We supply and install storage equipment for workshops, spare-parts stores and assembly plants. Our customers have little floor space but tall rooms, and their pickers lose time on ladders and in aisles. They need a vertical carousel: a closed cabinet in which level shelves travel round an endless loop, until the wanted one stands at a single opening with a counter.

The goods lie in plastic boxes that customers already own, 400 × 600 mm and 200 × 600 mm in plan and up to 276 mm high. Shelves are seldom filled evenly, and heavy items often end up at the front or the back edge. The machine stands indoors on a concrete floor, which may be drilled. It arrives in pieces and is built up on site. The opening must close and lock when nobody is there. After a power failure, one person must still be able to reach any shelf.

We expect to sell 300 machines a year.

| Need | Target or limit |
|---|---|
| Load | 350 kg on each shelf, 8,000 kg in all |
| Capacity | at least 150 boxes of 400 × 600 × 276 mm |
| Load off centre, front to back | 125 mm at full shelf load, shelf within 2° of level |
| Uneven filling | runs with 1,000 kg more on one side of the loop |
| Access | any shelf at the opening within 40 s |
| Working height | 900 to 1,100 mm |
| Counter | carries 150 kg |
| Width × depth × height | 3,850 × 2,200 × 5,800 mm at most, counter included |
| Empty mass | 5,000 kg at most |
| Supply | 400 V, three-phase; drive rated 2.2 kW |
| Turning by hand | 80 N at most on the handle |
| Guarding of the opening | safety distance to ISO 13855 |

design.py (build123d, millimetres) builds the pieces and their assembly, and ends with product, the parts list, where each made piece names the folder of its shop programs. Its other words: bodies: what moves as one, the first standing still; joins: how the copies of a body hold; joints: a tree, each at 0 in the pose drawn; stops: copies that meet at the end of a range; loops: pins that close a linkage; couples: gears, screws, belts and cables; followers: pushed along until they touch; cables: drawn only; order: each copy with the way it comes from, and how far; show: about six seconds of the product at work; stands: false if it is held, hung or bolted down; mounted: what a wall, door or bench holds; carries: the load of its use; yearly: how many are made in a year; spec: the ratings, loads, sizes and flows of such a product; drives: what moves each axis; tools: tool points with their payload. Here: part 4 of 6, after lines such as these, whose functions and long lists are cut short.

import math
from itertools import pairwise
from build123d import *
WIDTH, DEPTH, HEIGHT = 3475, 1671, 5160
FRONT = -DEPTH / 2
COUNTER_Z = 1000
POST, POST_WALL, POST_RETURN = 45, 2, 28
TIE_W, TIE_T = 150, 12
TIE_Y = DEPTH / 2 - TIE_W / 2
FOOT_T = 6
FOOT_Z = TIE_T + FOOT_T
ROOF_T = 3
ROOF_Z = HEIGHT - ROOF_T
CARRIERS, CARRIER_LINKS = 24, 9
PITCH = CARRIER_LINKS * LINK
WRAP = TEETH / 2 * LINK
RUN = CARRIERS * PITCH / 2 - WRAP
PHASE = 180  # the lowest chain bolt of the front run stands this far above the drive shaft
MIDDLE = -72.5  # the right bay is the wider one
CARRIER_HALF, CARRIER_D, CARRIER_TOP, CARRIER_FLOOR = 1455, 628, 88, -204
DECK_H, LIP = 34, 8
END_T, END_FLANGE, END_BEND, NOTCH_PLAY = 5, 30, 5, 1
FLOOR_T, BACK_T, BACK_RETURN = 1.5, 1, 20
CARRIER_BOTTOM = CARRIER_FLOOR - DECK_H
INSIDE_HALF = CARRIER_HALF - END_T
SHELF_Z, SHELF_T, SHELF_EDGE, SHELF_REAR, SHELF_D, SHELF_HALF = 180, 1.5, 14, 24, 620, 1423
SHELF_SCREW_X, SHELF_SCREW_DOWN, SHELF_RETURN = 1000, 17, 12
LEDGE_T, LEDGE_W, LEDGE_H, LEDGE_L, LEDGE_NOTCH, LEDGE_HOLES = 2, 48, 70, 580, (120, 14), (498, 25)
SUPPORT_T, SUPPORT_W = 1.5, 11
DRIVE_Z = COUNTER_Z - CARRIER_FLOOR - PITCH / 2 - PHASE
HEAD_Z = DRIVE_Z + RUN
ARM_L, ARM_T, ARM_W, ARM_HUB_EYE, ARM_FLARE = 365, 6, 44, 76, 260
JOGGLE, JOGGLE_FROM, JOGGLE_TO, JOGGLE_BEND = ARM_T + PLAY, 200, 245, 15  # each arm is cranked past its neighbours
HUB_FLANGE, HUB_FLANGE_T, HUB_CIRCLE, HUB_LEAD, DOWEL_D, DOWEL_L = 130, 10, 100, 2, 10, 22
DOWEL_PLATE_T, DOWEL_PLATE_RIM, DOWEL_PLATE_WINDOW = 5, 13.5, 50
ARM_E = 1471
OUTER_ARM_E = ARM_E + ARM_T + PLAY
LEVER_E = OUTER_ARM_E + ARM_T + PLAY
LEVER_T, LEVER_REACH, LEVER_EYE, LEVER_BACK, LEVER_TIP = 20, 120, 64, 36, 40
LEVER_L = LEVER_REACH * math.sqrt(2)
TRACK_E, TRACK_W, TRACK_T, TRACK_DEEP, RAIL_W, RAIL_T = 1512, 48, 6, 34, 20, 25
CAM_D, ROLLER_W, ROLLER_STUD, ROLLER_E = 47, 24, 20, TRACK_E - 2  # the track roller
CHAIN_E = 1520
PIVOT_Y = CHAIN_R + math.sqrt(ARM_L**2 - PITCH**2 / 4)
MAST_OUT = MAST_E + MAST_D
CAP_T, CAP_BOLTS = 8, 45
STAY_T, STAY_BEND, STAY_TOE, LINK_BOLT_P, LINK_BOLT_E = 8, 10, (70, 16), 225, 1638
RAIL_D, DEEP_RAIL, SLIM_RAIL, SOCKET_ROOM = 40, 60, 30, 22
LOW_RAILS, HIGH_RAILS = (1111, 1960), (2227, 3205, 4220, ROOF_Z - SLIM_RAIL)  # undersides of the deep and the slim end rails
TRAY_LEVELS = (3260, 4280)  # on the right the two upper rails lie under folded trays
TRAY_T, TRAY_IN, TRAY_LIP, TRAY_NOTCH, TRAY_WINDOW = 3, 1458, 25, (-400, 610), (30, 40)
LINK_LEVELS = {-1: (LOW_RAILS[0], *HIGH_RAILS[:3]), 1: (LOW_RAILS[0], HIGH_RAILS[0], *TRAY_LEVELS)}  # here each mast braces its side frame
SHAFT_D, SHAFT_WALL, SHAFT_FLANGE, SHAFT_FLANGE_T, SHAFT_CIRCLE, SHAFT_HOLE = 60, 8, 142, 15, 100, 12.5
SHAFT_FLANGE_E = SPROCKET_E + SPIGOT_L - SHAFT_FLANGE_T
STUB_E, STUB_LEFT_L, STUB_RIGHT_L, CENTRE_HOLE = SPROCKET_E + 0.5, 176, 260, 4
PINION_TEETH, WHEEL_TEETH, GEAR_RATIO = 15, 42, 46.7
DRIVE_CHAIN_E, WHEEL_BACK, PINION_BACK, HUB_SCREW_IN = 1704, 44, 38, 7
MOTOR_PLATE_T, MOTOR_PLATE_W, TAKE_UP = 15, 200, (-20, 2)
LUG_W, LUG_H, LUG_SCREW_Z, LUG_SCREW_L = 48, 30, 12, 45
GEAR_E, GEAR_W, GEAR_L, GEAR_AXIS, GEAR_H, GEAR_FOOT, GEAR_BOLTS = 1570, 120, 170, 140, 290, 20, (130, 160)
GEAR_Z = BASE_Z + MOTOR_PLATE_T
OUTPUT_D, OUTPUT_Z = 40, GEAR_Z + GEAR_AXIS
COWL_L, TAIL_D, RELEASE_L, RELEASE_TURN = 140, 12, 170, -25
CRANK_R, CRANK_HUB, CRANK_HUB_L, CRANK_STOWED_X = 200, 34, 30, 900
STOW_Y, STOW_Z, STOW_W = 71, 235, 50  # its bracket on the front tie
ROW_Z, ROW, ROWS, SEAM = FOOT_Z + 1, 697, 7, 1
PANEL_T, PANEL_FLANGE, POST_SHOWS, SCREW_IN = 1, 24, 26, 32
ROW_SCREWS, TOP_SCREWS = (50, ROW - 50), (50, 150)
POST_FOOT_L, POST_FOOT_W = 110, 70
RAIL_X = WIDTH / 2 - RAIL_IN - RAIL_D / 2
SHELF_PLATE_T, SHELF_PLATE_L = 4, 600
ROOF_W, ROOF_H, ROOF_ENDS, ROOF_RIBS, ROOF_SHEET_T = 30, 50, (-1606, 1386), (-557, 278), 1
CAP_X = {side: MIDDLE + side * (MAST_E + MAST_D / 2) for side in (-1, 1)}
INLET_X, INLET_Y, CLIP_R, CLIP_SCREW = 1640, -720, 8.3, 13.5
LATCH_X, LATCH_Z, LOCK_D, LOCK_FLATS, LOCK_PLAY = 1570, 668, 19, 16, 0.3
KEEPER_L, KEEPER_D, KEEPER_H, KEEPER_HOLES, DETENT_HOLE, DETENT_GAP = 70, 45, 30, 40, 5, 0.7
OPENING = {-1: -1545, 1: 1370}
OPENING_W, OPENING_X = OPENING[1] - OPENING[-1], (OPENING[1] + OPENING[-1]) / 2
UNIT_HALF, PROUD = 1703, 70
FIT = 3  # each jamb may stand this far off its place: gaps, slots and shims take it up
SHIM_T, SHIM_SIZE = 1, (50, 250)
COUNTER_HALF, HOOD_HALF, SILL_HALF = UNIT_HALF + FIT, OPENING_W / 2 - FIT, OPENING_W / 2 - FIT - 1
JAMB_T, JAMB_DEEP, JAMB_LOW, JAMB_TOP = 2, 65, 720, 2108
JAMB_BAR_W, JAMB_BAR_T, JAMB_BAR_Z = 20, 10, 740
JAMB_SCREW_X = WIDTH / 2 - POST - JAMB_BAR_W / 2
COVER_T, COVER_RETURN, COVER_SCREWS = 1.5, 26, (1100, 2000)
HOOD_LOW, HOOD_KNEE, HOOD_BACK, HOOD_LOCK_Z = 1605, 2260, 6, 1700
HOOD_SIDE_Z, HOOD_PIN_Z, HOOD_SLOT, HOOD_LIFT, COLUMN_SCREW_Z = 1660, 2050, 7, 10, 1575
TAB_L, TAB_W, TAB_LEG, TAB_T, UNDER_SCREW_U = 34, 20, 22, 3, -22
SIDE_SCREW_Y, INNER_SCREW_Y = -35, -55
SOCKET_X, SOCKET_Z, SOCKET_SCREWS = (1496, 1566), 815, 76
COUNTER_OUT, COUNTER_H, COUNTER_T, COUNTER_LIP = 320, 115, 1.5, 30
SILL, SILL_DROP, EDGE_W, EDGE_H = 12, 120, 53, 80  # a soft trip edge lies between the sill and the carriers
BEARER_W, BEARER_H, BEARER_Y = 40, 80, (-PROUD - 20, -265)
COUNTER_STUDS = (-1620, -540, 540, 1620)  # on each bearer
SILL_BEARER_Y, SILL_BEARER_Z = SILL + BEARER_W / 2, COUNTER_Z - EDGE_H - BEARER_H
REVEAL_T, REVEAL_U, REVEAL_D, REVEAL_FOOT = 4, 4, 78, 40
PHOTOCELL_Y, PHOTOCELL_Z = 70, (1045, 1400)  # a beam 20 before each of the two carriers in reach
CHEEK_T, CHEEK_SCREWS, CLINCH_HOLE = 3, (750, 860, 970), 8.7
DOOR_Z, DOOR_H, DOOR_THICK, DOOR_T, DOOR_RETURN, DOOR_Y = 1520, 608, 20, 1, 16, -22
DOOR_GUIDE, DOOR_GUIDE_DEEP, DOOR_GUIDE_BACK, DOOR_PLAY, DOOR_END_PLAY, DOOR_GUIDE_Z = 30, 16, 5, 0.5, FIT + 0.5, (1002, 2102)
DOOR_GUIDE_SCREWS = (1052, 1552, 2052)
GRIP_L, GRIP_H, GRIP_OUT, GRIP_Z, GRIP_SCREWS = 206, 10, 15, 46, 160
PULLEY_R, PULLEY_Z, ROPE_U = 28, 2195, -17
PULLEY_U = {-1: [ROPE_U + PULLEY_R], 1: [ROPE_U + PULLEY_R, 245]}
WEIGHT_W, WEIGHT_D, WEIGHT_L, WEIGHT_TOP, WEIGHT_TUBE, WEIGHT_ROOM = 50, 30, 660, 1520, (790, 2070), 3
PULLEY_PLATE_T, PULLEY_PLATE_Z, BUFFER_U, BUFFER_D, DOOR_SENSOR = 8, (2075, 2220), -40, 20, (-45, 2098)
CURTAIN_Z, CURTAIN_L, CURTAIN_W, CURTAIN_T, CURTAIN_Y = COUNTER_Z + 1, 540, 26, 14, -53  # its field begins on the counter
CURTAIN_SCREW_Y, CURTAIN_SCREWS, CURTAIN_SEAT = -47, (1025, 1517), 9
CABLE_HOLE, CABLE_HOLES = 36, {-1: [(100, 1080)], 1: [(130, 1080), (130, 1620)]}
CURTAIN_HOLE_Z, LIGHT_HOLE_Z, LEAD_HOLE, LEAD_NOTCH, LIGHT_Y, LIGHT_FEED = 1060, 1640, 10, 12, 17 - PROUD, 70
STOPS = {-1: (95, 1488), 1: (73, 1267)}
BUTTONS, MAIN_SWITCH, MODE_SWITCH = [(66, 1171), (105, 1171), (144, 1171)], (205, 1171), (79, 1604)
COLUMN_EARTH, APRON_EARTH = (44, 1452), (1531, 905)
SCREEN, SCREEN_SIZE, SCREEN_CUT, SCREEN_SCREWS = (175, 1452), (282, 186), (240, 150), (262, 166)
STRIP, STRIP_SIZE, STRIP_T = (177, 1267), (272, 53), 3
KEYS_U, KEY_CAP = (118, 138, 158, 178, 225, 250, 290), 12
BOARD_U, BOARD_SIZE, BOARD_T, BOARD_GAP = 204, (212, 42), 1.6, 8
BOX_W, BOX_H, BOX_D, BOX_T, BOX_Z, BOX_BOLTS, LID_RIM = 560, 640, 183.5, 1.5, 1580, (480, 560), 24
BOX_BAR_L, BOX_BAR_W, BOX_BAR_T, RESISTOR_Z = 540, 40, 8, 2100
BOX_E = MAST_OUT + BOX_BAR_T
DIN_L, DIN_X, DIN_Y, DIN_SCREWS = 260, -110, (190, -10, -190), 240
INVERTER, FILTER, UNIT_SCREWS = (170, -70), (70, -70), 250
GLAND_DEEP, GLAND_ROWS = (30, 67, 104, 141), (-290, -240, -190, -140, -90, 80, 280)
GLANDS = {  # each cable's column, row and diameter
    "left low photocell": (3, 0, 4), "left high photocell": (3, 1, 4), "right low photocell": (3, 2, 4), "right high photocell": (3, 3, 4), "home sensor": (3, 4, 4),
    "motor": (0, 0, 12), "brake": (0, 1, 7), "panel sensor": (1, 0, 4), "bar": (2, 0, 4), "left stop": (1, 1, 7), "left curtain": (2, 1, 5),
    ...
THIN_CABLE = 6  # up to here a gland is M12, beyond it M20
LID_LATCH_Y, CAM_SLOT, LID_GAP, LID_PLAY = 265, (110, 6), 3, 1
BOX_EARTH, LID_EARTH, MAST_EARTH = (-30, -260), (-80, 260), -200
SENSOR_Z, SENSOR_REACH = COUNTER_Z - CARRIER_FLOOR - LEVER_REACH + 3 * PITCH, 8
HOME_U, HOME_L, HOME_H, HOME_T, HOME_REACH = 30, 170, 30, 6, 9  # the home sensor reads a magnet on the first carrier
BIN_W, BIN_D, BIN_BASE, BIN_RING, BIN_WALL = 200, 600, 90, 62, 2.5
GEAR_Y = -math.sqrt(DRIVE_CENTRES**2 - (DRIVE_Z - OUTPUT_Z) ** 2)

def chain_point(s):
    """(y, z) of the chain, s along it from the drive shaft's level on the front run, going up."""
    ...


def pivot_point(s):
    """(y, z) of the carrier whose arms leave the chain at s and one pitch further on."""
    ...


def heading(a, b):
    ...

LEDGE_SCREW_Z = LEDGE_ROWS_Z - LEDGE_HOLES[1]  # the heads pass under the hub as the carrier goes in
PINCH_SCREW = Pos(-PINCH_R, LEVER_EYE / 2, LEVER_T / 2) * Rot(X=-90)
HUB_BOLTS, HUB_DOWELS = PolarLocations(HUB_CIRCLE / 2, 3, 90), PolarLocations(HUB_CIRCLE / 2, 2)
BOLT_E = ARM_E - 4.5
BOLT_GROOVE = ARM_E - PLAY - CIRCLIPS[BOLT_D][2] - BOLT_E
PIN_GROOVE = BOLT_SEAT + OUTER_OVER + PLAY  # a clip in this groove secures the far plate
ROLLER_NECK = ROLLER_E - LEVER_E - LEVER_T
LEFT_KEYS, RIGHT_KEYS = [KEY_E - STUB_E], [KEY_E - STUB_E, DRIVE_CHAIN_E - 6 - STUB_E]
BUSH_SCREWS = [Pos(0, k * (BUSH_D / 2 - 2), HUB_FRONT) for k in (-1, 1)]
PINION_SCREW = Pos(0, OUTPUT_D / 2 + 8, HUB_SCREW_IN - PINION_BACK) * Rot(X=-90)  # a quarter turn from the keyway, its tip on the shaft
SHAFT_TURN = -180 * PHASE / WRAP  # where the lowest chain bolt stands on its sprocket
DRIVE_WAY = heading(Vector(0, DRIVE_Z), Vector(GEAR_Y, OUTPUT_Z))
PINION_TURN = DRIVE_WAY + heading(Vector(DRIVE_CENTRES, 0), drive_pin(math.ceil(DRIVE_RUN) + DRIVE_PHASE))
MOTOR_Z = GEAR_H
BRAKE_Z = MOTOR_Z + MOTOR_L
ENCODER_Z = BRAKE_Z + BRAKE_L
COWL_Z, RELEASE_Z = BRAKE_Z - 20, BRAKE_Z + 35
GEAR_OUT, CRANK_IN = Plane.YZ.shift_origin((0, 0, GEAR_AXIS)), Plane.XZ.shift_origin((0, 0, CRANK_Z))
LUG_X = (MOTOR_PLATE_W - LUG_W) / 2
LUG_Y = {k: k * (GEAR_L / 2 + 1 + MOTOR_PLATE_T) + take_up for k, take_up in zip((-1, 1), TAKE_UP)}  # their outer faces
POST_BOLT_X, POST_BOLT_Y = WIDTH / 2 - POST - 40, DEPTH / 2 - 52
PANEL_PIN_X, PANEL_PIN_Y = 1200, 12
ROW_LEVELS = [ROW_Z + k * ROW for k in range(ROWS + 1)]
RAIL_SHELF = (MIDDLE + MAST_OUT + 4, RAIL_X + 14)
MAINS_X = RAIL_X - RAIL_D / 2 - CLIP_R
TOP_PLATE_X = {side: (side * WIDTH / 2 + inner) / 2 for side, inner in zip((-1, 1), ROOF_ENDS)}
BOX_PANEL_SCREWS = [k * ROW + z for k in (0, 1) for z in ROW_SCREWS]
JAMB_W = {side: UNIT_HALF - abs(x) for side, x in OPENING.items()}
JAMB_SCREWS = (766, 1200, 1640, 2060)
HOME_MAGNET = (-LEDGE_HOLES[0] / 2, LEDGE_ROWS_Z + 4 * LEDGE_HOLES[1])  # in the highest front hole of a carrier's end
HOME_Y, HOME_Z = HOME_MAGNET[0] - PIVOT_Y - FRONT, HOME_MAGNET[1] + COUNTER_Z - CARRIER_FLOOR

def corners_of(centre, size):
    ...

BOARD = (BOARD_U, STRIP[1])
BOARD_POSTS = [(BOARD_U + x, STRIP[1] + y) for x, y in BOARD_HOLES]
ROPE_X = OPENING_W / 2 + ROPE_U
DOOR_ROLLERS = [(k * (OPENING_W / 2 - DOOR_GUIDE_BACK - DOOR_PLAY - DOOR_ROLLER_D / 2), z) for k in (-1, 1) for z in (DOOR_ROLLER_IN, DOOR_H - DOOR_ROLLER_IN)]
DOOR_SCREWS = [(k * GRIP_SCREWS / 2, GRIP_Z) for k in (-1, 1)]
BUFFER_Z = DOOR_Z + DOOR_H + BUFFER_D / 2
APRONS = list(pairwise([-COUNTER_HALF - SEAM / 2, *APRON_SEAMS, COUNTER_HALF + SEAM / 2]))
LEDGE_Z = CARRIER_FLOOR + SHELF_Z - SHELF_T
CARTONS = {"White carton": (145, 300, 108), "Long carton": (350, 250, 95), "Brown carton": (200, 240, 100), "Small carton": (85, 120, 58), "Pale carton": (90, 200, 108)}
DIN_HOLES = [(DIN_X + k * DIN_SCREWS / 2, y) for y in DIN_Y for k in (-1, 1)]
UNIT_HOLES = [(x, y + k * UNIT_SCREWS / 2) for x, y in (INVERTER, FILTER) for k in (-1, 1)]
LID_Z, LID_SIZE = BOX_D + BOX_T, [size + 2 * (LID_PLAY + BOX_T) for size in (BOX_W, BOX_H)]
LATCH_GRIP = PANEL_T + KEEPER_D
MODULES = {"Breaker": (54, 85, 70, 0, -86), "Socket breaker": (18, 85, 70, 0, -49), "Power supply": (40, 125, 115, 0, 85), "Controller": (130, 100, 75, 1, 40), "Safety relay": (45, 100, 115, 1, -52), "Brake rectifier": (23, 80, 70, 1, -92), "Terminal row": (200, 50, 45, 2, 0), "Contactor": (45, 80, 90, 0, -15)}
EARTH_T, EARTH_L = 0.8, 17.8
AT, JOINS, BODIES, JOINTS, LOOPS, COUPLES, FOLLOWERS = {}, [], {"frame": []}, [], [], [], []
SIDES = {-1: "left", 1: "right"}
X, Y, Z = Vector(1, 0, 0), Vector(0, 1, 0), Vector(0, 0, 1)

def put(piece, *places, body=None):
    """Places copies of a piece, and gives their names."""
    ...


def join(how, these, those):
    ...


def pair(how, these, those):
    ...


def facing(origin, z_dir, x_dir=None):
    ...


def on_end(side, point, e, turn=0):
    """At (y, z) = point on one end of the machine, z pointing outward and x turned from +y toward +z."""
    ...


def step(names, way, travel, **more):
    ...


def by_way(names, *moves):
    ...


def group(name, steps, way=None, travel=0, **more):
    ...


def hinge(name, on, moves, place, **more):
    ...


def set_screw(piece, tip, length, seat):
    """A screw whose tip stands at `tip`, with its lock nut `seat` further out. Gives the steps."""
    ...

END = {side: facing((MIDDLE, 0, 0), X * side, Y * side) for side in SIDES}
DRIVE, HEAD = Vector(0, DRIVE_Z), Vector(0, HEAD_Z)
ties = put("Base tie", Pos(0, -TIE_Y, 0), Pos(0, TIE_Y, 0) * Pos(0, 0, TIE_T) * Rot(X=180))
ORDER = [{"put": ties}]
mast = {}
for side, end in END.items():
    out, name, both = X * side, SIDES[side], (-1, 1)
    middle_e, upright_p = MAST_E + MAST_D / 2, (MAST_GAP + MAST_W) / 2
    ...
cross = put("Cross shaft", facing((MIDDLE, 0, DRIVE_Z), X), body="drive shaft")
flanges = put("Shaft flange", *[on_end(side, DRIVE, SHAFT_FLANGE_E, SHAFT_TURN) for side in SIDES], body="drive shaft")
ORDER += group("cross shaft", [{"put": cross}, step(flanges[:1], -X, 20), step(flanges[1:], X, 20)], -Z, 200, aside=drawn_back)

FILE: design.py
ORDER += [step(mast[side]["bolts"], X * side, 50) for side in SIDES]
for side in SIDES:
    bolts = [on_end(side, DRIVE, SHAFT_FLANGE_E, SHAFT_TURN) * at * Rot(X=180) for at in PolarLocations(SHAFT_CIRCLE / 2, 6, 30)]
    for bolt, at in zip(put("Shaft bolt, thread lock", *bolts, body="drive shaft"), bolts):
        ORDER.append(by_way([bolt], X * (-200 * side), (at.position - Vector(at.position.X, 0, DRIVE_Z)) * 2))

# Gearmotor and chain reduction
gear_at, output = Pos(MIDDLE + GEAR_E, GEAR_Y, GEAR_Z), Vector(GEAR_Y, OUTPUT_Z)
gear_housing, stator = put("Gear housing", gear_at), put("Motor stator", gear_at * Pos(Z=MOTOR_Z))
rotor, crank_shaft = put("Motor rotor", gear_at * Pos(Z=MOTOR_Z), body="motor rotor"), put("Crank shaft", gear_at * CRANK_IN.location, body="crank shaft")
motor_tail = put("Motor brake", gear_at * Pos(Z=BRAKE_Z)) + put("Brake release", gear_at * Pos(Z=RELEASE_Z) * Rot(Z=RELEASE_TURN)) + put("Motor encoder", gear_at * Pos(Z=ENCODER_Z)) + put("Fan cowl", gear_at * Pos(Z=COWL_Z))
gear_output = put("Gear output shaft", on_end(1, output, GEAR_E, PINION_TURN), body="gear output")
pinion = put("Pinion", on_end(1, output, DRIVE_CHAIN_E, PINION_TURN), body="gear output")
gear_feet = [gear_at * at for at in GridLocations(GEAR_BOLTS[1], GEAR_BOLTS[0], 2, 2)]
gear_bolts = put("Gear bolt", *[at * Pos(Z=GEAR_FOOT) for at in gear_feet])
gear_washers, gear_nuts = [put(name, *[at * Pos(Z=-MOTOR_PLATE_T - down) * Rot(X=180) for at in gear_feet]) for name, down in (("Gear washer", 0), ("Gear nut", 2.5))]
wheel_key = put("Key", on_end(1, DRIVE, STUB_E + RIGHT_KEYS[1], SHAFT_TURN), body="drive shaft")
wheel_at = on_end(1, DRIVE, DRIVE_CHAIN_E, SHAFT_TURN)
chain_wheel, taper_bush = put("Chain wheel", wheel_at, body="drive shaft"), put("Taper bush", wheel_at, body="drive shaft")
bush_screws = put("Bush screw", *[wheel_at * at for at in BUSH_SCREWS], body="drive shaft")
join("clamp", taper_bush, mast[1]["stub"])
drive_chain = put("Drive chain", on_end(1, DRIVE, DRIVE_CHAIN_E, DRIVE_WAY))
load_chains = put("Load chain", *[facing((MIDDLE + side * CHAIN_E, 0, DRIVE_Z), X) for side in SIDES])
ORDER += [by_way(gear_housing + stator + rotor + crank_shaft + motor_tail + gear_output, Z * (LUG_H + 5), Y * -300), by_way(gear_bolts[:2], Z * 57, X * -100), by_way(gear_bolts[2:], Z * 57, X * 100), step(gear_washers, -Z, 24), step(gear_nuts, -Z, 22), step(pinion, X, 90), step(wheel_key, Y.rotate(Axis.X, SHAFT_TURN), 20), step(chain_wheel + taper_bush + bush_screws, X, 100)]
grub_at = AT["Pinion"][0] * PINION_SCREW
ORDER += [step(put("Grub screw, thread lock", grub_at, body="gear output"), grub_at.z_axis.direction, OUTPUT_D), {"put": drive_chain, "in_place": "wound"}]
for k, y in LUG_Y.items():
    ORDER += set_screw("Tension screw", gear_at * facing((k * LUG_X, k * GEAR_L / 2, LUG_SCREW_Z), Y * k), LUG_SCREW_L, abs(y) - GEAR_L / 2)

# The hand wheel hangs upright behind the service panel. It and its shaft can only be reached with that panel off, and so with the mains contactor open.
stowed = Pos(CRANK_STOWED_X, -TIE_Y, TIE_T)
hung = stowed * facing((0, STOW_Y, STOW_Z), -Y)
ORDER += [step(put("Wheel bracket", stowed), Z, 20), step(put("Foot bolt", stowed * Pos(Z=FOOT_T)), Z, 30)]
ORDER += [step(put("Hand wheel", hung), -Y, 20), step(put("Thumb screw", hung * Pos(Z=CRANK_HUB_L)), -Y, 50)]

# Side frames and roof brace the masts before any load hangs on them.
for side, name in SIDES.items():
    out, levels = X * side, LINK_LEVELS[side]
    posts = put("Post", *[Pos(side * (WIDTH - POST) / 2, k * (DEPTH - POST) / 2, FOOT_Z) * Rot(Z={(-1, -1): 0, (1, -1): 90, (1, 1): 180, (-1, 1): 270}[side, k]) for k in (-1, 1)])
    feet = put("Post foot", *[facing((side * (WIDTH - POST_FOOT_L) / 2, k * (DEPTH - POST_FOOT_W) / 2, TIE_T + FOOT_T * (side != k)), Z * side * k, out) for k in (-1, 1)])
    raised = {z: z + SHELF_PLATE_T for z in levels[:2]} | {z: top - SLIM_RAIL for z, top in zip(HIGH_RAILS[1:], TRAY_LEVELS)} if side > 0 else {}
    rail_at = lambda z, h: facing((side * RAIL_X, 0, raised.get(z, z) + h / 2), -Y * side, out) * Rot(X=180 * (z == HIGH_RAILS[-1]))
    deep, slim = put("Deep rail", *[rail_at(z, DEEP_RAIL) for z in LOW_RAILS]), put("End rail", *[rail_at(z, SLIM_RAIL) for z in HIGH_RAILS])
    jamb_bar = put("Jamb bar", Pos(side * JAMB_SCREW_X, FRONT, JAMB_BAR_Z))
    pair("weld", posts, feet)
    join("weld", posts, deep + slim)
    join("weld", posts[:1], jamb_bar)
    steps = [{"put": deep + slim}, step(posts[:1], -Y, 20), step(posts[1:], Y, 20), step(feet, -Z, 20), step(jamb_bar, -out, 20)]
    if side > 0:
        shelves = put("Rail shelf", *[Pos(sum(RAIL_SHELF) / 2, 0, z) for z in levels[:2]])
        trays = put("Rail tray", *[Pos(Z=z) for z in TRAY_LEVELS])
        pair("weld", shelves + trays, deep[:1] + slim)
        steps += [step(shelves, -Z, 20), step(trays, Z, 40)]
    grips = [SHELF_PLATE_T] * 2 + [TRAY_T] * 2 if side > 0 else [POST_WALL] * 4
    link_bolts = put("Short bolt", *[Pos(MIDDLE + side * LINK_BOLT_E, k * LINK_BOLT_P, z + grip) for z, grip in zip(levels, grips) for k in (-1, 1)])
    foot_bolts = put("Foot bolt", *[Pos(side * POST_BOLT_X, k * POST_BOLT_Y, FOOT_Z) for k in (-1, 1)])
    ORDER += [*group(name + " side frame", steps, out, 300), step(foot_bolts, Z, 30), step(link_bolts, Z, 80)]

clip_at = [facing((MAINS_X + CLIP_R, INLET_Y, rail.position.Z), -X) for name in ("Deep rail", "End rail") for rail in AT[name] if rail.position.X > 0 and rail.position.Z < HIGH_RAILS[-1]]
ORDER += [step(put("Cable clip", *clip_at), -X, 20), step(put("Sheet screw", *[at * Pos(CLIP_SCREW, 0, 1.8) for at in clip_at]), -X, 20)]

roof_z, roof_x = ROOF_Z - ROOF_H / 2, sum(ROOF_ENDS) / 2
beams = put("Roof beam", *[facing((ROOF_ENDS[0], y, roof_z), X, Z) for y in ((ROOF_W - DEPTH) / 2, *ROOF_RIBS, (DEPTH - ROOF_W) / 2)])
roof_ends = put("Roof end", *[facing((x + side * ROOF_W / 2, DEPTH / 2, roof_z), -Y) for side, x in zip(SIDES, ROOF_ENDS)])
sheets = put("Roof sheet", *[Pos(roof_x, k * DEPTH / 4, ROOF_Z) for k in (-1, 1)])
top_plates = put("Left top plate", Pos(TOP_PLATE_X[-1], 0, ROOF_Z)) + put("Right top plate", Pos(TOP_PLATE_X[1], 0, ROOF_Z))
join("weld", roof_ends, beams)
pair("weld", roof_ends, top_plates)
pair("weld", [sheets[0]] * 2 + [sheets[1]] * 2, beams)  # stitch welds
ORDER += group("roof", [{"put": beams}, step(roof_ends[:1], -X, 20), step(roof_ends[1:], X, 20), step(top_plates, Z, 20), step(sheets[:1], Z, 20), step(sheets[1:], Z, 20)], Z, 100)
rail_tops = [(side * RAIL_X, k * LINK_BOLT_P) for side in SIDES for k in (-1, 1)]
ORDER.append(step(put("Short bolt", *[Pos(x, k * CAP_BOLTS, HEIGHT) for x in CAP_X.values() for k in (-1, 1)]) + put("Rail bolt", *[Pos(x, y, HEIGHT) for x, y in rail_tops]), Z, 50))
ORDER += [step([nut], -Z, 40) for nut in put("Rail nut", *[Pos(x, y, ROOF_Z - POST_WALL) * Rot(X=180) for x, y in rail_tops])]

# The loop is endless. It repeats itself with each half turn of the drive shaft, when every carrier has taken its neighbour's place.
TRAVEL = [-PHASE, PITCH - PHASE]
GEAR_DEGREES = 180 / WRAP * WHEEL_TEETH / PINION_TEETH  # of the gearmotor, for each mm of the chain
hinge("gearmotor", "frame", "gear output", AT["Pinion"][0])
JOINTS.append({"name": "motor rotor", "type": "hinge", "on": "frame", "moves": "motor rotor", "at": list(AT["Motor rotor"][0].position), "axis": [0, 0, 1]})
JOINTS.append({"name": "crank shaft", "type": "hinge", "on": "frame", "moves": "crank shaft", "at": list(AT["Crank shaft"][0].position), "axis": [0, -1, 0]})
hinge("drive shaft", "frame", "drive shaft", AT["Cross shaft"][0])
COUPLES.append({"follows": "motor rotor", "drive": "gearmotor", "ratio": GEAR_RATIO, "between": rotor + gear_output, "unit": True})
COUPLES.append({"follows": "crank shaft", "drive": "motor rotor", "ratio": 1, "between": crank_shaft + rotor, "unit": True})
COUPLES.append({"follows": "drive shaft", "drive": "gearmotor", "ratio": PINION_TEETH / WHEEL_TEETH, "between": chain_wheel + pinion, "belt": drive_chain[0]})
for (side, name), chain in zip(SIDES.items(), load_chains):
    COUPLES.append({"follows": name + " head sprocket", "drive": "drive shaft", "between": [mast[side]["head"], mast[side]["drive"]], "belt": chain})

ON_RUN = round(RUN / PITCH)
bolt_body = {side: ["front run"] * ON_RUN + [name + " head sprocket"] + ["rear run"] * ON_RUN + ["drive shaft"] for side, name in SIDES.items()}
bolts, wheels, bolt_clips, pin_clips = {}, {}, {}, {}
for side in SIDES:
    for k, body in enumerate(bolt_body[side]):
        point = chain_point(PHASE + k * PITCH)
        (bolts[side, k],) = put("Chain bolt", on_end(side, point, BOLT_E), body=body)
        wheels[side, k] = put("Guide wheel", on_end(side, point, LEVER_E), body=body), put("Needle bearing", on_end(side, point, LEVER_E), body=body)
        join("press", *wheels[side, k])
        (bolt_clips[side, k],) = put("Bolt circlip", on_end(side, point, BOLT_E + BOLT_GROOVE + 0.1), body=body)
        (pin_clips[side, k],) = put("Pin clip", on_end(side, point, BOLT_E + PIN_GROOVE, 180 * (point.X > 0)), body=body)
        join("snap", [bolts[side, k]], [bolt_clips[side, k], pin_clips[side, k]])
for body, k, way in (("front run", 0, 1), ("rear run", ON_RUN + 1, -1)):
    JOINTS.append({"name": body, "type": "slide", "on": "frame", "moves": body, "at": list(AT["Guide wheel"][k + 5].position), "axis": [0, 0, way], "range": TRAVEL})
for (side, name), chain in zip(SIDES.items(), load_chains):  # every chain bolt is a pin of its chain
    COUPLES.append({"follows": name + " head sprocket", "drive": "drive shaft", "between": [bolts[side, ON_RUN], bolts[side, CARRIERS - 1]], "belt": chain})
    for k, body in enumerate(bolt_body[side]):
        if "run" in body:
            COUPLES.append({"follows": body, "drive": "drive shaft", "ratio": WRAP / 180, "between": [mast[side]["drive"], bolts[side, k]], "belt": chain})


def swing(k, ahead, body):
    """How far an arm of carrier k turns against the body that carries its chain bolt, with two degrees to spare."""
    def angle(travel):
        s = PHASE + k * PITCH + travel
        return -heading(chain_point(s + ahead * PITCH), pivot_point(s)) - (0 if body == "frame" or "run" in body else 180 * travel / WRAP)

    turns = [(angle(TRAVEL[0] + PITCH * n / 20) - angle(0) + 180) % 360 - 180 for n in range(27)]
    return [math.floor(min(turns)) - 2, math.ceil(max(turns)) + 2]


# The carriers that have a shelf, with the rows of boxes under and on it: W is a wide box and N a narrow one.
WIDE, NARROW, MIXED = "W" * 7, "N" * 14, "NWNWNWNWNN"
SHELVED = {1: (MIXED, WIDE), 5: (WIDE, WIDE), 6: (NARROW, NARROW), 8: (WIDE, WIDE), 9: (MIXED, MIXED)}
SUPPORTS_AFTER = {WIDE: (4, 6, 8, 10), NARROW: (4, 6, 8, 10), MIXED: (4, 6, 9, 12)}  # widths of a narrow box to the left of each shelf support
carrier_at, carrier_steps = [], []
hangers = {side: {k: [] for k in ("lever", "outer", "inner", "hub", "screw")} for side in SIDES}

for k in range(CARRIERS):
    s, body, after = PHASE + k * PITCH, f"carrier {k + 1}", (k + 1) % CARRIERS
    pivot = pivot_point(s)
    at = Pos(MIDDLE, pivot.X, pivot.Y)
    ends = put("Carrier end", at * Pos(X=-CARRIER_HALF), at * Pos(X=CARRIER_HALF) * Rot(Z=180), body=body)
    beams = put("Carrier beam", *[at * Rot(Z=turn) * Pos(0, -CARRIER_D / 2, CARRIER_BOTTOM) for turn in (0, 180)], body=body)
    floor = put("Carrier floor", at * Pos(Z=CARRIER_FLOOR), body=body)
    back = put("Carrier back", at * Pos(Y=CARRIER_D / 2), body=body)
    join("weld", beams, ends + floor)  # stitch and spot welds
    join("weld", back, ends + beams[1:])
    steps = [{"put": beams}, step(floor, Z, 20), step(ends[:1], -X, 40), step(ends[1:], X, 40), step(back, Y, 40)]
    for side in SIDES if k in SHELVED else ():
        on_end_wall = at * Rot(Z=90 + 90 * side) * Pos(X=-INSIDE_HALF)
        ledge_screws = [on_end_wall * facing((-END_T, i * LEDGE_HOLES[0] / 2, LEDGE_SCREW_Z), -X) for i in (-1, 1)]
        steps += [step(put("Shelf ledge", on_end_wall * Pos(Z=LEDGE_Z), body=body), X * -side, 60), step(put("Panel screw", *ledge_screws, body=body), X * side, 20)]
    if k == 0:
        magnet_at = at * facing((CARRIER_HALF, *HOME_MAGNET), X)
        steps += [step(put("Home magnet", magnet_at, body=body), X, 20), step(put("Terminal nut", magnet_at * Pos(Z=-END_T) * Rot(X=180), body=body), -X, 20)]
    carrier_steps.append(group(body, steps, Y * math.copysign(1, pivot.X), 800))
    rollers = {}
    for side, name in SIDES.items():
        lever_turn = 45 * side - 90  # the left stabiliser points down and forward, the right one down and back
        for layer, e, over, pin in (("outer", OUTER_ARM_E, 0, k), ("inner", ARM_E + ARM_T, 180, after)):  # so they lie on the bolt; on the hub they have changed places
            point = chain_point(PHASE + pin * PITCH)
            arm_body = f"{body} {name} {layer} arm"
            arm_at = on_end(side, point, e, heading(point, pivot)) * Rot(X=over)
            eye_at = arm_at * Pos(ARM_L, 0, -JOGGLE)
            arm = put("Arm", arm_at, body=arm_body)
            bushes = put("Bolt bush", arm_at, body=arm_body) + put("Hub bush", eye_at, body=arm_body)
            join("press", arm, bushes)
            hangers[side][layer].append((arm, bushes, arm_at))
            hinge(arm_body, bolt_body[side][pin], arm_body, arm_at, range=swing(k, layer == "inner", bolt_body[side][pin]))
            if (side, layer) == (-1, "outer"):
                hinge(body, arm_body, body, eye_at, range=[-v for v in swing(k, 0, "frame")[::-1]])
            else:
                LOOPS.append({"between": [arm_body, body], "at": list(eye_at.position), "axis": [1, 0, 0]})
        hub_at, lever_at = on_end(side, pivot, CARRIER_HALF, 90 - 90 * side), on_end(side, pivot, LEVER_E, lever_turn)
        hub, lever = put("Hub", hub_at, body=body), put("Stabiliser", lever_at, body=body)
        rollers[side] = put("Track roller, thread lock", lever_at * Pos(LEVER_L, 0, LEVER_T), body=body)
        hangers[side]["screw"] += put("Pinch screw, thread lock", lever_at * PINCH_SCREW, body=body)
        join("clamp", lever, hub)
        dowel_plate_at = hub_at * Pos(Z=-END_T - DOWEL_PLATE_T)
        dowel_plate = put("Dowel plate", dowel_plate_at, body=body)
        hub_bolts = put("Hub bolt, thread lock", *[dowel_plate_at * p * Rot(X=180) for p in HUB_BOLTS], body=body)
        dowels = put("Hub dowel", *[hub_at * Pos(Z=HUB_FLANGE_T - DOWEL_L) * p for p in HUB_DOWELS], body=body)
        join("press", dowel_plate, dowels)
        carrier_steps[k].append({"group": dowel_plate[0].lower(), "steps": [{"put": dowel_plate}, step(dowels, X * side, 20)]})
        carrier_steps[k] += [by_way(names, X * (-150 * side), Z * 160, Y * math.copysign(1000, pivot.X)) for names in (["@" + dowel_plate[0].lower()], hub_bolts)]
        hangers[side]["lever"].append((lever, rollers[side]))
        hangers[side]["hub"] += hub
    if bolt_body[1][k] != bolt_body[1][after]:  # at the loop's ends, the stabiliser that has leverage follows its track
        top, front = pivot.Y > (DRIVE_Z + HEAD_Z) / 2, pivot.X < 0
        side = -1 if front == top else 1
        track = mast[side]["high rails" if top else "low rails"][1]
        FOLLOWERS.append({"joint": body, "between": [*rollers[side], track], "toward": 1 if front else -1})
    else:
        LOOPS.append({"between": ["frame", body], "type": "slot", "along": [0, 0, 1], "at": list((AT["Track roller, thread lock"][-2] * Pos(Z=ROLLER_NECK + ROLLER_W / 2)).position), "axis": [1, 0, 0]})
    carrier_at.append(at)

for (side, name), chain in zip(SIDES.items(), load_chains):
    out, parts, row = X * side, hangers[side], range(CARRIERS)
    clip_steps = [step([pin_clips[side, k] for k in row if chain_point(PHASE + k * PITCH).X * way > 0], Y * way, 18) for way in (-1, 1)]
    ORDER += [{"put": [chain], "in_place": "wound"}, step([bolts[side, k] for k in row], -out, 80), *clip_steps]
    for wheel, bearing in (wheels[side, k] for k in row):
        ORDER += group(wheel[0].lower(), [{"put": wheel}, step(bearing, -out, 15)], -out, 40)
    ORDER += [step([n for _, roller in parts["lever"] for n in roller], -out, 40), step([n for lever, _ in parts["lever"] for n in lever], -out, 30)]
    for layer in ("outer", "inner"):  # an inner arm goes onto its bolt askew, and swings in behind the outer one
        for arm, bushes, at in parts[layer]:
            swung = {"turn": {"at": list(at.position), "axis": [-1, 0, 0], "angle": 16}} if layer == "inner" else {}
            ORDER += group(arm[0].lower(), [{"put": arm}, step(bushes, -out, 15)], -out, 40, **swung)
    ORDER += [step([bolt_clips[side, k] for k in row], -out, 20), step(parts["hub"], -out, 60)]
    lift = (Z + Y * side).normalized() * 100
    ORDER += [by_way(parts["screw"][:-2], lift, out * -200), by_way(parts["screw"][-2:], lift, Y * side * 78 - Z * 44, out * -200)]

CARTON_CARRIER = 7
CARTON_ROW = [("Small carton", -980, 1), ("Small carton", -890, 1), ("Small carton", -800, 1), ("White carton", -675, 2), ("White carton", -520, 1), ("Long carton", -230, 1), ("Pale carton", 5, 2), ("Pale carton", 100, 2)]
CARTON_ROW += [("Small carton", 255, 2), ("Small carton", 345, 1), ("Small carton", 435, 1), ("White carton", 665, 2), ("White carton", 815, 2), ("Long carton", 1130, 1)]
ROW_START = -7 * BIN_W - len(SUPPORTS_AFTER[WIDE]) * SUPPORT_W / 2
BIN_Y = 6 - CARRIER_D / 2 + BIN_D / 2


def stock(at, body, row, kind, under, gaps=True):
    names, units = [], 0
    for letter in row:
        wide = 2 if letter == "W" else 1
        x = ROW_START + (units + wide / 2) * BIN_W + SUPPORT_W * (sum(units >= n for n in SUPPORTS_AFTER[row]) if gaps else 2)
        names += put(f"{kind} {'wide' if wide > 1 else 'narrow'} box", at * Pos(x, BIN_Y), body=body)
        units += wide
    join("rests", names, under)
    return by_way(names, Z * (LIP + 2), Y * -700) if gaps else step(names, Z, 300)


for k in sorted(range(CARRIERS), key=lambda k: carrier_at[k].position.Z):
    deck, body, floor = carrier_at[k] * Pos(Z=CARRIER_FLOOR), f"carrier {k + 1}", [f"Carrier floor-{k + 1}"]
    ORDER += carrier_steps[k]
    if k in SHELVED:
        ORDER.append(stock(deck, body, SHELVED[k][0], "Medium", floor))
        shelf = put("Shelf", deck * Pos(0, CARRIER_D / 2, SHELF_Z), body=body)
        supports = put("Shelf support", *[deck * facing((ROW_START + n * BIN_W + i * SUPPORT_W + 0.5, 0, (SHELF_Z - SHELF_T) / 2), Y, Z) for i, n in enumerate(SUPPORTS_AFTER[SHELVED[k][0]])], body=body)
        screws = put("Sheet screw", *[deck * facing((i * SHELF_SCREW_X, CARRIER_D / 2 + BACK_T, SHELF_Z - SHELF_SCREW_DOWN), Y) for i in (-1, 1)], body=body)
        join("weld", shelf, supports)  # spot welds
        ORDER += [{"group": shelf[0].lower(), "steps": [{"put": shelf}, step(supports, -Z, 20)]}, by_way(["@" + shelf[0].lower()], Z * (SHELF_REAR + 2), Y * -700), step(screws, Y, 20)]
        ORDER.append(stock(deck * Pos(Z=SHELF_Z), body, SHELVED[k][1], "Low", shelf, gaps=False))
    elif k == CARTON_CARRIER:
        for name, x, high in CARTON_ROW:
            under, z = floor, 0
            for layer in [name] * high + ["Brown carton"] * (name == "Long carton"):
                above = put(layer, deck * Pos(x, 40 - CARRIER_D / 2 + CARTONS[name][1] / 2, z), body=body)
                join("rests", above, under)
                ORDER.append(step(above, Z, 300))
                under, z = above, z + CARTONS[layer][2]
    else:
        ORDER.append(stock(deck, body, NARROW if k == 4 else WIDE, "Tall" if k <= ON_RUN else "Medium", floor, gaps=False))


def earth_stud(sheet, at, t):
    """A stud through a sheet of thickness t, with a ring terminal under its nut; `at` is on the far face. Gives the steps."""
    stud, seat, way = put("Earth stud", at), at * Pos(Z=t), at.z_axis.direction
    join("press", sheet, stud)  # it is masked in coating
    return [step(stud, -way, 20), step(put("Ring terminal", seat), way, 20), step(put("Terminal nut", seat * Pos(Z=EARTH_T)), way, 20)]


# Control box
box_at = END[1] * Pos(0, BOX_Z, BOX_E)
inside = box_at * Pos(Z=BOX_T)
box = put("Control box", box_at)
rails = put("DIN rail", *[inside * Pos(DIN_X, y) for y in DIN_Y])
drive_units = put("Inverter", inside * Pos(*INVERTER)) + put("Line filter", inside * Pos(*FILTER))
unit_screws = put("Sheet screw", *[inside * Pos(x, y, 1) for x, y in DIN_HOLES], *[inside * Pos(x, y, 2) for x, y in UNIT_HOLES])
modules = []
for name, (w, _, _, rail, along) in MODULES.items():
    copies = put(name, *[inside * Pos(DIN_X + along + k * (w + 5), DIN_Y[rail]) for k in range(2 if name == "Contactor" else 1)])
    join("snap", copies, [rails[rail]])
    modules += copies
gland_at = [box_at * facing((-BOX_W / 2, GLAND_ROWS[row], GLAND_DEEP[col]), -X) for col, row, _ in GLANDS.values()]
glands, gland_nuts = [], []
for at, (_, _, d) in zip(gland_at, GLANDS.values()):
    name = "Gland" if d > THIN_CABLE else "Small gland"
    glands += put(name, at)
    gland_nuts += put(name + " nut", at * Pos(Z=-BOX_T) * Rot(X=180))
ORDER += group("control box", [{"put": box}, *earth_stud(box, box_at * Pos(*BOX_EARTH) * Rot(Z=180), BOX_T), step(rails + drive_units, X, 200), step(unit_screws, X, 200), step(modules, X, 200), step(glands, -Y, 20), step(gland_nuts, Y, 15)], X, 300)
mast_earth = END[1] * Pos(MAST_EARTH, RESISTOR_Z, MAST_OUT) * Rot(X=180) * Rot(Z=90)
ORDER += [step(put("Ring terminal", mast_earth), -X, 12), step(put("Grip screw", mast_earth * Pos(Z=EARTH_T)), -X, 12)]
ORDER.append(step(put("Resistor", END[1] * Pos(0, RESISTOR_Z, BOX_E) * Rot(Z=90)), X, 300))
ORDER.append(step(put("Short bolt", *[inside * Pos(*at) for at in corners_of((0, 0), BOX_BOLTS)], *[END[1] * Pos(k * BOX_BOLTS[0] / 2, RESISTOR_Z, BOX_E + 2) for k in (-1, 1)]), X, 300))
lid_at = box_at * Pos(Z=LID_Z) * Rot(X=180)
lid = put("Box lid", lid_at)
latch_at = {k: box_at * Pos(0, k * LID_LATCH_Y, LID_Z) * Rot(Z=90 - 90 * k) for k in (-1, 1)}
latches, latch_nuts = put("Latch", *latch_at.values()), put("Lock nut", *[at * Pos(Z=-BOX_T) * Rot(X=180) for at in latch_at.values()])
ORDER += [by_way(put("Latch cam", at * Pos(Z=-LATCH_GRIP)), Z * (-20 * k), X * 100) for k, at in latch_at.items()]
pull = put("Lid pull", box_at * Pos(Z=LID_Z))
join("snap", pull, lid)
ORDER += group("box lid", [{"put": lid}, step(pull, X, 30), *earth_stud(lid, lid_at * Pos(*LID_EARTH), BOX_T), step(latches, X, 60), step(latch_nuts, -X, 60)], X, 100)
inlet = Pos(INLET_X, INLET_Y, HEIGHT)
ORDER += [step(put("Gland", inlet), Z, 20), step(put("Gland nut", inlet * Pos(Z=-ROOF_T) * Rot(X=180)), -Z, 20)]
ORDER.append(step(put("Carrier sensor", END[1] * Pos(LEVER_REACH - PIVOT_Y, SENSOR_Z, TRACK_E + TRACK_DEEP)), X, 20))

pins = put("Panel pin", *[Pos(side * PANEL_PIN_X, FRONT + PANEL_PIN_Y, 2) for side in SIDES])
join("press", pins, ties[:1])
service = put("Service panel", Pos(0, FRONT, FOOT_Z))
latch_at = [facing((side * LATCH_X, FRONT - PANEL_T, LATCH_Z), -Y) for side in SIDES]
latches, latch_nuts = put("Latch", *latch_at), put("Lock nut", *[at * Pos(Z=-PANEL_T) * Rot(X=180) for at in latch_at])
cams = put("Latch cam", *[at * Pos(Z=-LATCH_GRIP) for at in latch_at])
ORDER += [step(pins, Z, 20), {"group": "service panel", "steps": [{"put": service}, step(latches, -Y, 60), step(latch_nuts, Y, 60), step(cams, Y, 12)]}, by_way(["@service panel"], Z * 12, Y * -100)]


def wall(turn, along, across, rows):
    """A wall's turn, the cabinet's size along and across it, and its panel in each row. Gives the steps."""
    out, panels, screws = -Y.rotate(Axis.Z, turn), [], []
    for z, name in zip(ROW_LEVELS, rows):
        if name:
            at = Rot(Z=turn) * Pos(0, -across / 2, z)
            levels = TOP_SCREWS if "top" in name else BOX_PANEL_SCREWS if name == "Box panel" else ROW_SCREWS
            panels += put(name, at)
            screws += put("Panel screw", *[at * facing((k * (along / 2 - SCREW_IN), -PANEL_T, dz), -Y) for k in (-1, 1) for dz in levels])
    return [step(panels, out, 60), step(screws, out, 20)]


# The front unit laps the lowest front panel, so these go on first.
ORDER += wall(0, WIDTH, DEPTH, [None] * 3 + ["Front panel"] * (ROWS - 3) + ["Front top panel"])

ropes, door_stops, curtain_steps, under_screws = {}, [], [], {"sill": [], "hood": []}
for side, name in SIDES.items():
    edge, out, w = Pos(OPENING[side], FRONT, 0), X * side, JAMB_W[side]
    on_web = lambda u, z, y=0: edge * facing((side * u, y - JAMB_T, z), -Y)
    on_reveal = lambda y, z, x=0: edge * facing((-side * x, y, z), -out, -Y * side)
    weight_u = PULLEY_U[side][-1] + PULLEY_R
    jamb_copy = put(name.title() + " jamb", edge)
    welded = put("Weight tube", edge * Pos(side * weight_u, DOOR_Y, WEIGHT_TUBE[0])) + put(name.title() + " pulley plate", on_web(0, PULLEY_Z))
    keeper = put("Latch keeper", Pos(side * (LATCH_X + KEEPER_HOLES / 2), FRONT + KEEPER_D / 2, JAMB_LOW + 2) * Rot(Z=90 + 90 * side))
    lining = put(name.title() + " reveal", edge)
    tab = put("Hood tab", edge * Pos(-side * TAB_L / 2, INNER_SCREW_Y, HOOD_LOW - TAB_T) * Rot(Z=90 + 90 * side))
    join("weld", jamb_copy, welded + keeper + lining + tab)
    hood_pin = put("Hood pin", on_reveal(INNER_SCREW_Y, HOOD_PIN_Z, -JAMB_T))
    photocells = put("Photocell " + ("receiver" if side > 0 else "sender"), *[edge * facing((side * (REVEAL_U + REVEAL_T), PHOTOCELL_Y, z), out, Z) for z in PHOTOCELL_Z])
    for key, y, z in (("sill", SILL_BEARER_Y, SILL_BEARER_Z - REVEAL_T), ("hood", INNER_SCREW_Y, HOOD_LOW - TAB_T)):
        under_screws[key] += put("Panel screw", edge * facing((side * UNDER_SCREW_U, y, z), -Z))
    guide = put("Door guide", edge * Pos(0, DOOR_Y, DOOR_GUIDE_Z[0]) * Rot(Z=90 + 90 * side))
    guide_screws = put("Guide screw", *[on_reveal(DOOR_Y, z, DOOR_GUIDE_BACK) for z in DOOR_GUIDE_SCREWS])
    curtain = put("Light curtain", on_reveal(CURTAIN_Y, CURTAIN_Z + CURTAIN_L / 2) * Rot(Z=90 - 90 * side))
    curtain_steps += [step(curtain, -out, 20), step(put("Curtain screw", *[on_reveal(CURTAIN_SCREW_Y, z, CURTAIN_SEAT) for z in CURTAIN_SCREWS]), -out, 40)]
    clinch_nuts = put("Clinch nut", *[on_reveal(SIDE_SCREW_Y, z, JAMB_T - w) for z in CHEEK_SCREWS])
    join("press", jamb_copy, clinch_nuts + hood_pin)
    grommets = put("Grommet", *[on_web(u, z) for u, z in CABLE_HOLES[side]])
    weight_top = edge * Pos(side * weight_u, DOOR_Y, WEIGHT_TOP)
    weight, terminal = put("Counterweight", weight_top, body=name + " weight"), put("Rope terminal", weight_top, body=name + " weight")
    JOINTS.append({"name": name + " weight", "type": "cord", "on": "frame", "moves": name + " weight", "at": list((weight_top * Pos(Z=PULLEY_Z - WEIGHT_TOP)).position), "axis": [0, 0, -1], "range": [COUNTER_Z - DOOR_Z, 0]})
    steps = [{"put": jamb_copy}, step(clinch_nuts, -out, 10), step(hood_pin, out, 20), step(welded, -Y, 80), step(keeper + lining, Y, 20), step(tab, -out, 20)]
    steps += [by_way(guide, Z * -40, out * -80), step(guide_screws, -out, 40), step(grommets, -Y, 80), step(photocells, out, 20)]
    steps += group(name + " weight", [{"put": weight}, step(terminal, Z, 20)], -Z, 850)
    if side > 0:
        home_at = edge * facing((HOME_U, HOME_L / 2, HOME_Z), X)
        home_bracket, bush = put("Home bracket", home_at), put("Snap bush", on_reveal(INNER_SCREW_Y + 1, LIGHT_HOLE_Z))
        join("weld", jamb_copy, home_bracket)
        join("snap", bush, jamb_copy)
        steps.insert(4, step(home_bracket, Y, 20))
        steps += [step(bush, -X, 20), step(put("Home sensor", home_at * Pos(HOME_Y - HOME_L / 2, 0, HOME_T)), X, 20)]
        steps.append(step(put("Panel sensor", Pos(LATCH_X + KEEPER_HOLES, FRONT + KEEPER_D / 2, JAMB_LOW + 2 + KEEPER_H)), Z, 50))
        steps.append(step(put("Door sensor", facing((OPENING[1] + DOOR_SENSOR[0], FRONT - JAMB_T, DOOR_SENSOR[1]), Y)), Y, 15))
    ORDER += [*group(name + " jamb", steps, -Y, 200), step(put("Jamb screw", *[on_web(JAMB_SCREW_X - abs(OPENING[side]), z) for z in JAMB_SCREWS]), -Y, 80)]
    ORDER.append(by_way(put("Ball plunger, thread lock", facing((side * LATCH_X, FRONT + KEEPER_D / 2, FOOT_Z + ROW + DETENT_GAP), -Z)), Z * 50, Y * 40, out * 300))
    for u in PULLEY_U[side]:
        at = on_web(u, PULLEY_Z, -PULLEY_PLATE_T)
        door_stops.append(put("Pulley stud", at) + put("Pulley", at))
    door_stops.append(put("Door buffer", on_web(BUFFER_U, BUFFER_Z, -PULLEY_PLATE_T)))
    ropes[side] = [edge * Pos(side * u, DOOR_Y, z) for u, z in ((ROPE_U, DOOR_Z + DOOR_H + 25), (ROPE_U, PULLEY_Z), (PULLEY_U[side][0], PULLEY_Z + PULLEY_R), (PULLEY_U[side][-1], PULLEY_Z + PULLEY_R), (weight_u, PULLEY_Z), (weight_u, WEIGHT_TOP + 25))]

front = Pos(0, FRONT, 0)
bearers = put("Counter bearer", *[front * facing((-COUNTER_HALF, y, COUNTER_Z - COUNTER_T - BEARER_H / 2), X, Z) for y in BEARER_Y])
cheeks = put("Cheek", *[front * facing((x, 0, COUNTER_Z), X) for x in (-COUNTER_HALF - CHEEK_T, COUNTER_HALF)])
aprons = [copy for k, name in enumerate(("Left", "Middle", "Right")) for copy in put(name + " apron", front * Pos(X=sum(APRONS[k]) / 2))]
counter = put("Counter", front * Pos(Z=COUNTER_Z))
bar = put("Confirmation bar", front * Pos(OPENING_X, 20 - COUNTER_OUT, COUNTER_Z - COUNTER_H) * Rot(X=180))
sill_bearer = put("Sill bearer", front * facing((OPENING_X - SILL_HALF, SILL_BEARER_Y, SILL_BEARER_Z + BEARER_H / 2), X, -Y))
duct = put("Cable duct", front * Pos(OPENING_X, SILL_BEARER_Y, SILL_BEARER_Z))
trip_edge = put("Trip edge", front * Pos(OPENING_X, SILL + EDGE_W / 2, COUNTER_Z - EDGE_H))
socket_at = [front * facing((x, -PROUD, SOCKET_Z), -Y) for x in SOCKET_X]
sockets = put("Socket outlet", *socket_at)
socket_screws = put("Fitting screw", *[at * Pos(0, k * SOCKET_SCREWS / 2, -COVER_T) * Rot(X=180) for at in socket_at for k in (-1, 1)])
join("weld", cheeks, bearers)
join("weld", aprons, bearers[:1])
stud_at = [front * facing((x, y, COUNTER_Z), -Z) for y in BEARER_Y for x in COUNTER_STUDS]
studs, stud_nuts = put("Counter stud", *stud_at), put("Counter nut", *[at * Pos(Z=COUNTER_T + POST_WALL) for at in stud_at])
join("press", counter, studs)  # clinched flush, and coated with the top
join("glue", counter, sill_bearer + bar)  # acrylic foam tape
join("glue", sill_bearer, duct + trip_edge)
apron_earth = earth_stud(aprons[-1:], front * facing((APRON_EARTH[0], -PROUD, APRON_EARTH[1]), Y, -Z), COVER_T)
ORDER += group("counter", [{"put": bearers}, step(cheeks[:1], -X, 20), step(cheeks[1:], X, 20), step(aprons, Y, 100), *apron_earth, *group("counter top", [{"put": counter}, step(studs, Z, 20)], Z, 150), step(stud_nuts, -Z, 120), step(bar + sill_bearer, -Z, 60), step(duct, -Z, 20), step(trip_edge, Y, 60), step(sockets, -Y, 50), step(socket_screws, Y, 80)], -Y, 300)
for side in SIDES:  # as many shims as the gap takes
    ORDER += [step(put("Cheek shim", front * facing((side * (UNIT_HALF + k * SHIM_T), SIDE_SCREW_Y, CHEEK_SCREWS[1]), X * side)), Z, 300) for k in range(FIT // SHIM_T)]
    ORDER.append(step(put("Cheek screw", *[front * facing((side * (COUNTER_HALF + CHEEK_T), SIDE_SCREW_Y, z), X * side) for z in CHEEK_SCREWS]), X * side, 20))
ORDER += [by_way([screw], Z * -25, X * (side * (RAIL_X - 60) - OPENING[side]), Y * 80, X * side * 200) for side, screw in zip(SIDES, under_screws["sill"])]

door_at = front * Pos(OPENING_X, DOOR_Y, DOOR_Z)
door = put("Door", door_at, body="door")
catch = put("Door catch", door_at * Pos(Y=-DOOR_THICK / 2), body="door")
join("weld", door, catch)  # spot welds
grip = put("Door grip", door_at * facing((0, -DOOR_THICK / 2, GRIP_Z), -Y), body="door")
grip_screws = put("Grip screw", *[door_at * facing((x, DOOR_T - DOOR_THICK / 2, z), Y) for x, z in DOOR_SCREWS], body="door")
door_rollers = put("Door roller", *[door_at * facing((x, DOOR_T - DOOR_THICK / 2, z), Y) for x, z in DOOR_ROLLERS], body="door")
roller_screws = put("Grip screw", *[door_at * facing((x, -DOOR_THICK / 2, z), -Y) for x, z in DOOR_ROLLERS], body="door")
door_terminals = put("Rope terminal", *[door_at * Pos(k * ROPE_X, 0, DOOR_H) for k in (-1, 1)], body="door")
terminal_nuts = put("Terminal nut", *[door_at * Pos(k * ROPE_X, 0, DOOR_H - DOOR_T) * Rot(X=180) for k in (-1, 1)], body="door")

steps = [{"put": door}, step(catch + grip, -Y, 20), step(grip_screws, Y, 40), step(door_terminals, Z, 20), *[step([nut], -Z, 60) for nut in terminal_nuts]]
ORDER += group("door", [*steps, step(door_rollers[:2], -X, 50), step(door_rollers[2:], X, 50), step(roller_screws, -Y, 20)], Z, 800)
ORDER += [step(copies, -Y, 60) for copies in door_stops]
JOINTS.append({"name": "door", "type": "slide", "on": "frame", "moves": "door", "at": list(door_at.position), "axis": [0, 0, -1], "range": [0, DOOR_Z - COUNTER_Z]})
COUPLES += [{"follows": name + " weight", "drive": "door", "ratio": -1, "cable": True} for name in SIDES.values()]

for side, name in SIDES.items():
    edge = Pos(OPENING[side], FRONT, 0)
    on_face = lambda at, y=0: edge * facing((side * at[0], y - PROUD, at[1]), -Y)
    cover = put(name.title() + " column", edge)
    outside, behind = put("Emergency stop", on_face(STOPS[side])), put("Stop contacts", on_face(STOPS[side], COVER_T))
    steps = [{"put": cover}]
    if side > 0:
        standoffs = put("Board standoff", *[on_face(at) * Rot(X=180) for at in BOARD_POSTS])
        bezel, board_y = put("Key bezel", on_face(STRIP)), COVER_T + BOARD_GAP + 0.5
        board, keys = put("Key board", on_face(BOARD, board_y + BOARD_T)), put("Key switch", *[on_face((u, STRIP[1]), board_y) for u in KEYS_U])
        board_screws = put("Board screw", *[on_face(at, board_y + BOARD_T) * Rot(X=180) for at in BOARD_POSTS])
        screen = put("Touchscreen", on_face(SCREEN)) + put("Touchscreen glass", on_face(SCREEN, -8))
        screen_screws = put("Fitting screw", *[on_face(at, COVER_T) * Rot(X=180) for at in corners_of(SCREEN, SCREEN_SCREWS)])
        outside += put("Reset button", on_face(BUTTONS[0])) + put("Jog button", *map(on_face, BUTTONS[1:])) + put("Main switch", on_face(MAIN_SWITCH)) + put("Mode switch", on_face(MODE_SWITCH))
        behind += put("Button contacts", *[on_face(at, COVER_T) for at in BUTTONS]) + put("Main switch contacts", on_face(MAIN_SWITCH, COVER_T)) + put("Lock nut", on_face(MODE_SWITCH, COVER_T) * Rot(X=180))
        join("press", cover, standoffs)
        join("glue", cover, bezel)
        join("glue", screen[:1], screen[1:])
        join("solder", board, keys)
        steps += earth_stud(cover, on_face(COLUMN_EARTH) * Rot(X=180) * Rot(Z=90), COVER_T)
        steps += [step(standoffs, -Y, 20), step(bezel, -Y, 20), *group("key board", [{"put": board}, step(keys, -Y, 20)], Y, 80), step(board_screws, Y, 80), step(screen, -Y, 40), step(screen_screws, Y, 80)]
    ORDER += group(name + " column", [*steps, step(outside, -Y, 40), step(behind, Y, 80)], -Y, 100)
    ORDER.append(step(put("Sheet screw", *[edge * facing((side * (JAMB_W[side] + COVER_T), SIDE_SCREW_Y, z), X * side) for z in COVER_SCREWS]), X * side, 20))
    ORDER.append(step(put("Sheet screw", edge * facing((0, INNER_SCREW_Y, COLUMN_SCREW_Z), -X * side)), -X * side, 20))

hood_at = front * Pos(X=OPENING_X)
hood, lock_at = put("Hood", hood_at), hood_at * facing((0, -PROUD, HOOD_LOCK_Z), -Y)
light = put("Light strip", hood_at * Pos(0, LIGHT_Y, HOOD_LOW) * Rot(X=180))
door_keeper = put("Door keeper", hood_at)
join("glue", hood, light)
join("weld", hood, door_keeper)  # spot welds
steps = [{"put": hood}, step(door_keeper, Y, 30), step(put("Lock", lock_at), -Y, 30), by_way(put("Lock nut", lock_at * Pos(Z=-COVER_T) * Rot(X=180)), Y * 17, Z * 40), step(light, -Z, 20)]
ORDER += [*group("hood", steps, path=[list(Z * HOOD_LIFT), list(Y * -100)]), step(under_screws["hood"], -Z, 20), *curtain_steps]

ORDER += wall(90, DEPTH, WIDTH, ["Side panel", "Box panel", None] + ["Side panel"] * (ROWS - 3) + ["Side top panel"])
ORDER += wall(180, WIDTH, DEPTH, ["Rear panel"] * ROWS + ["Rear top panel"])
ORDER += wall(270, DEPTH, WIDTH, ["Side panel"] * ROWS + ["Side top panel"])

# ---------------------------------------------------------------- cables

CABLES = []
for side, name in SIDES.items():
    down, over = [0, 0, -1], [side, 0, 0]
    ways = zip(["door", *["frame"] * 4, name + " weight"], ropes[side], [[0, 0, 1], [0, 0, 1], over, over, down, down])
    through = [[body, list(at.position), way] for body, at, way in ways]
    CABLES.append({"d": 3, "finish": "steel", "through": [point for k, point in enumerate(through) if k == 0 or point != through[k - 1]]})  # door rope
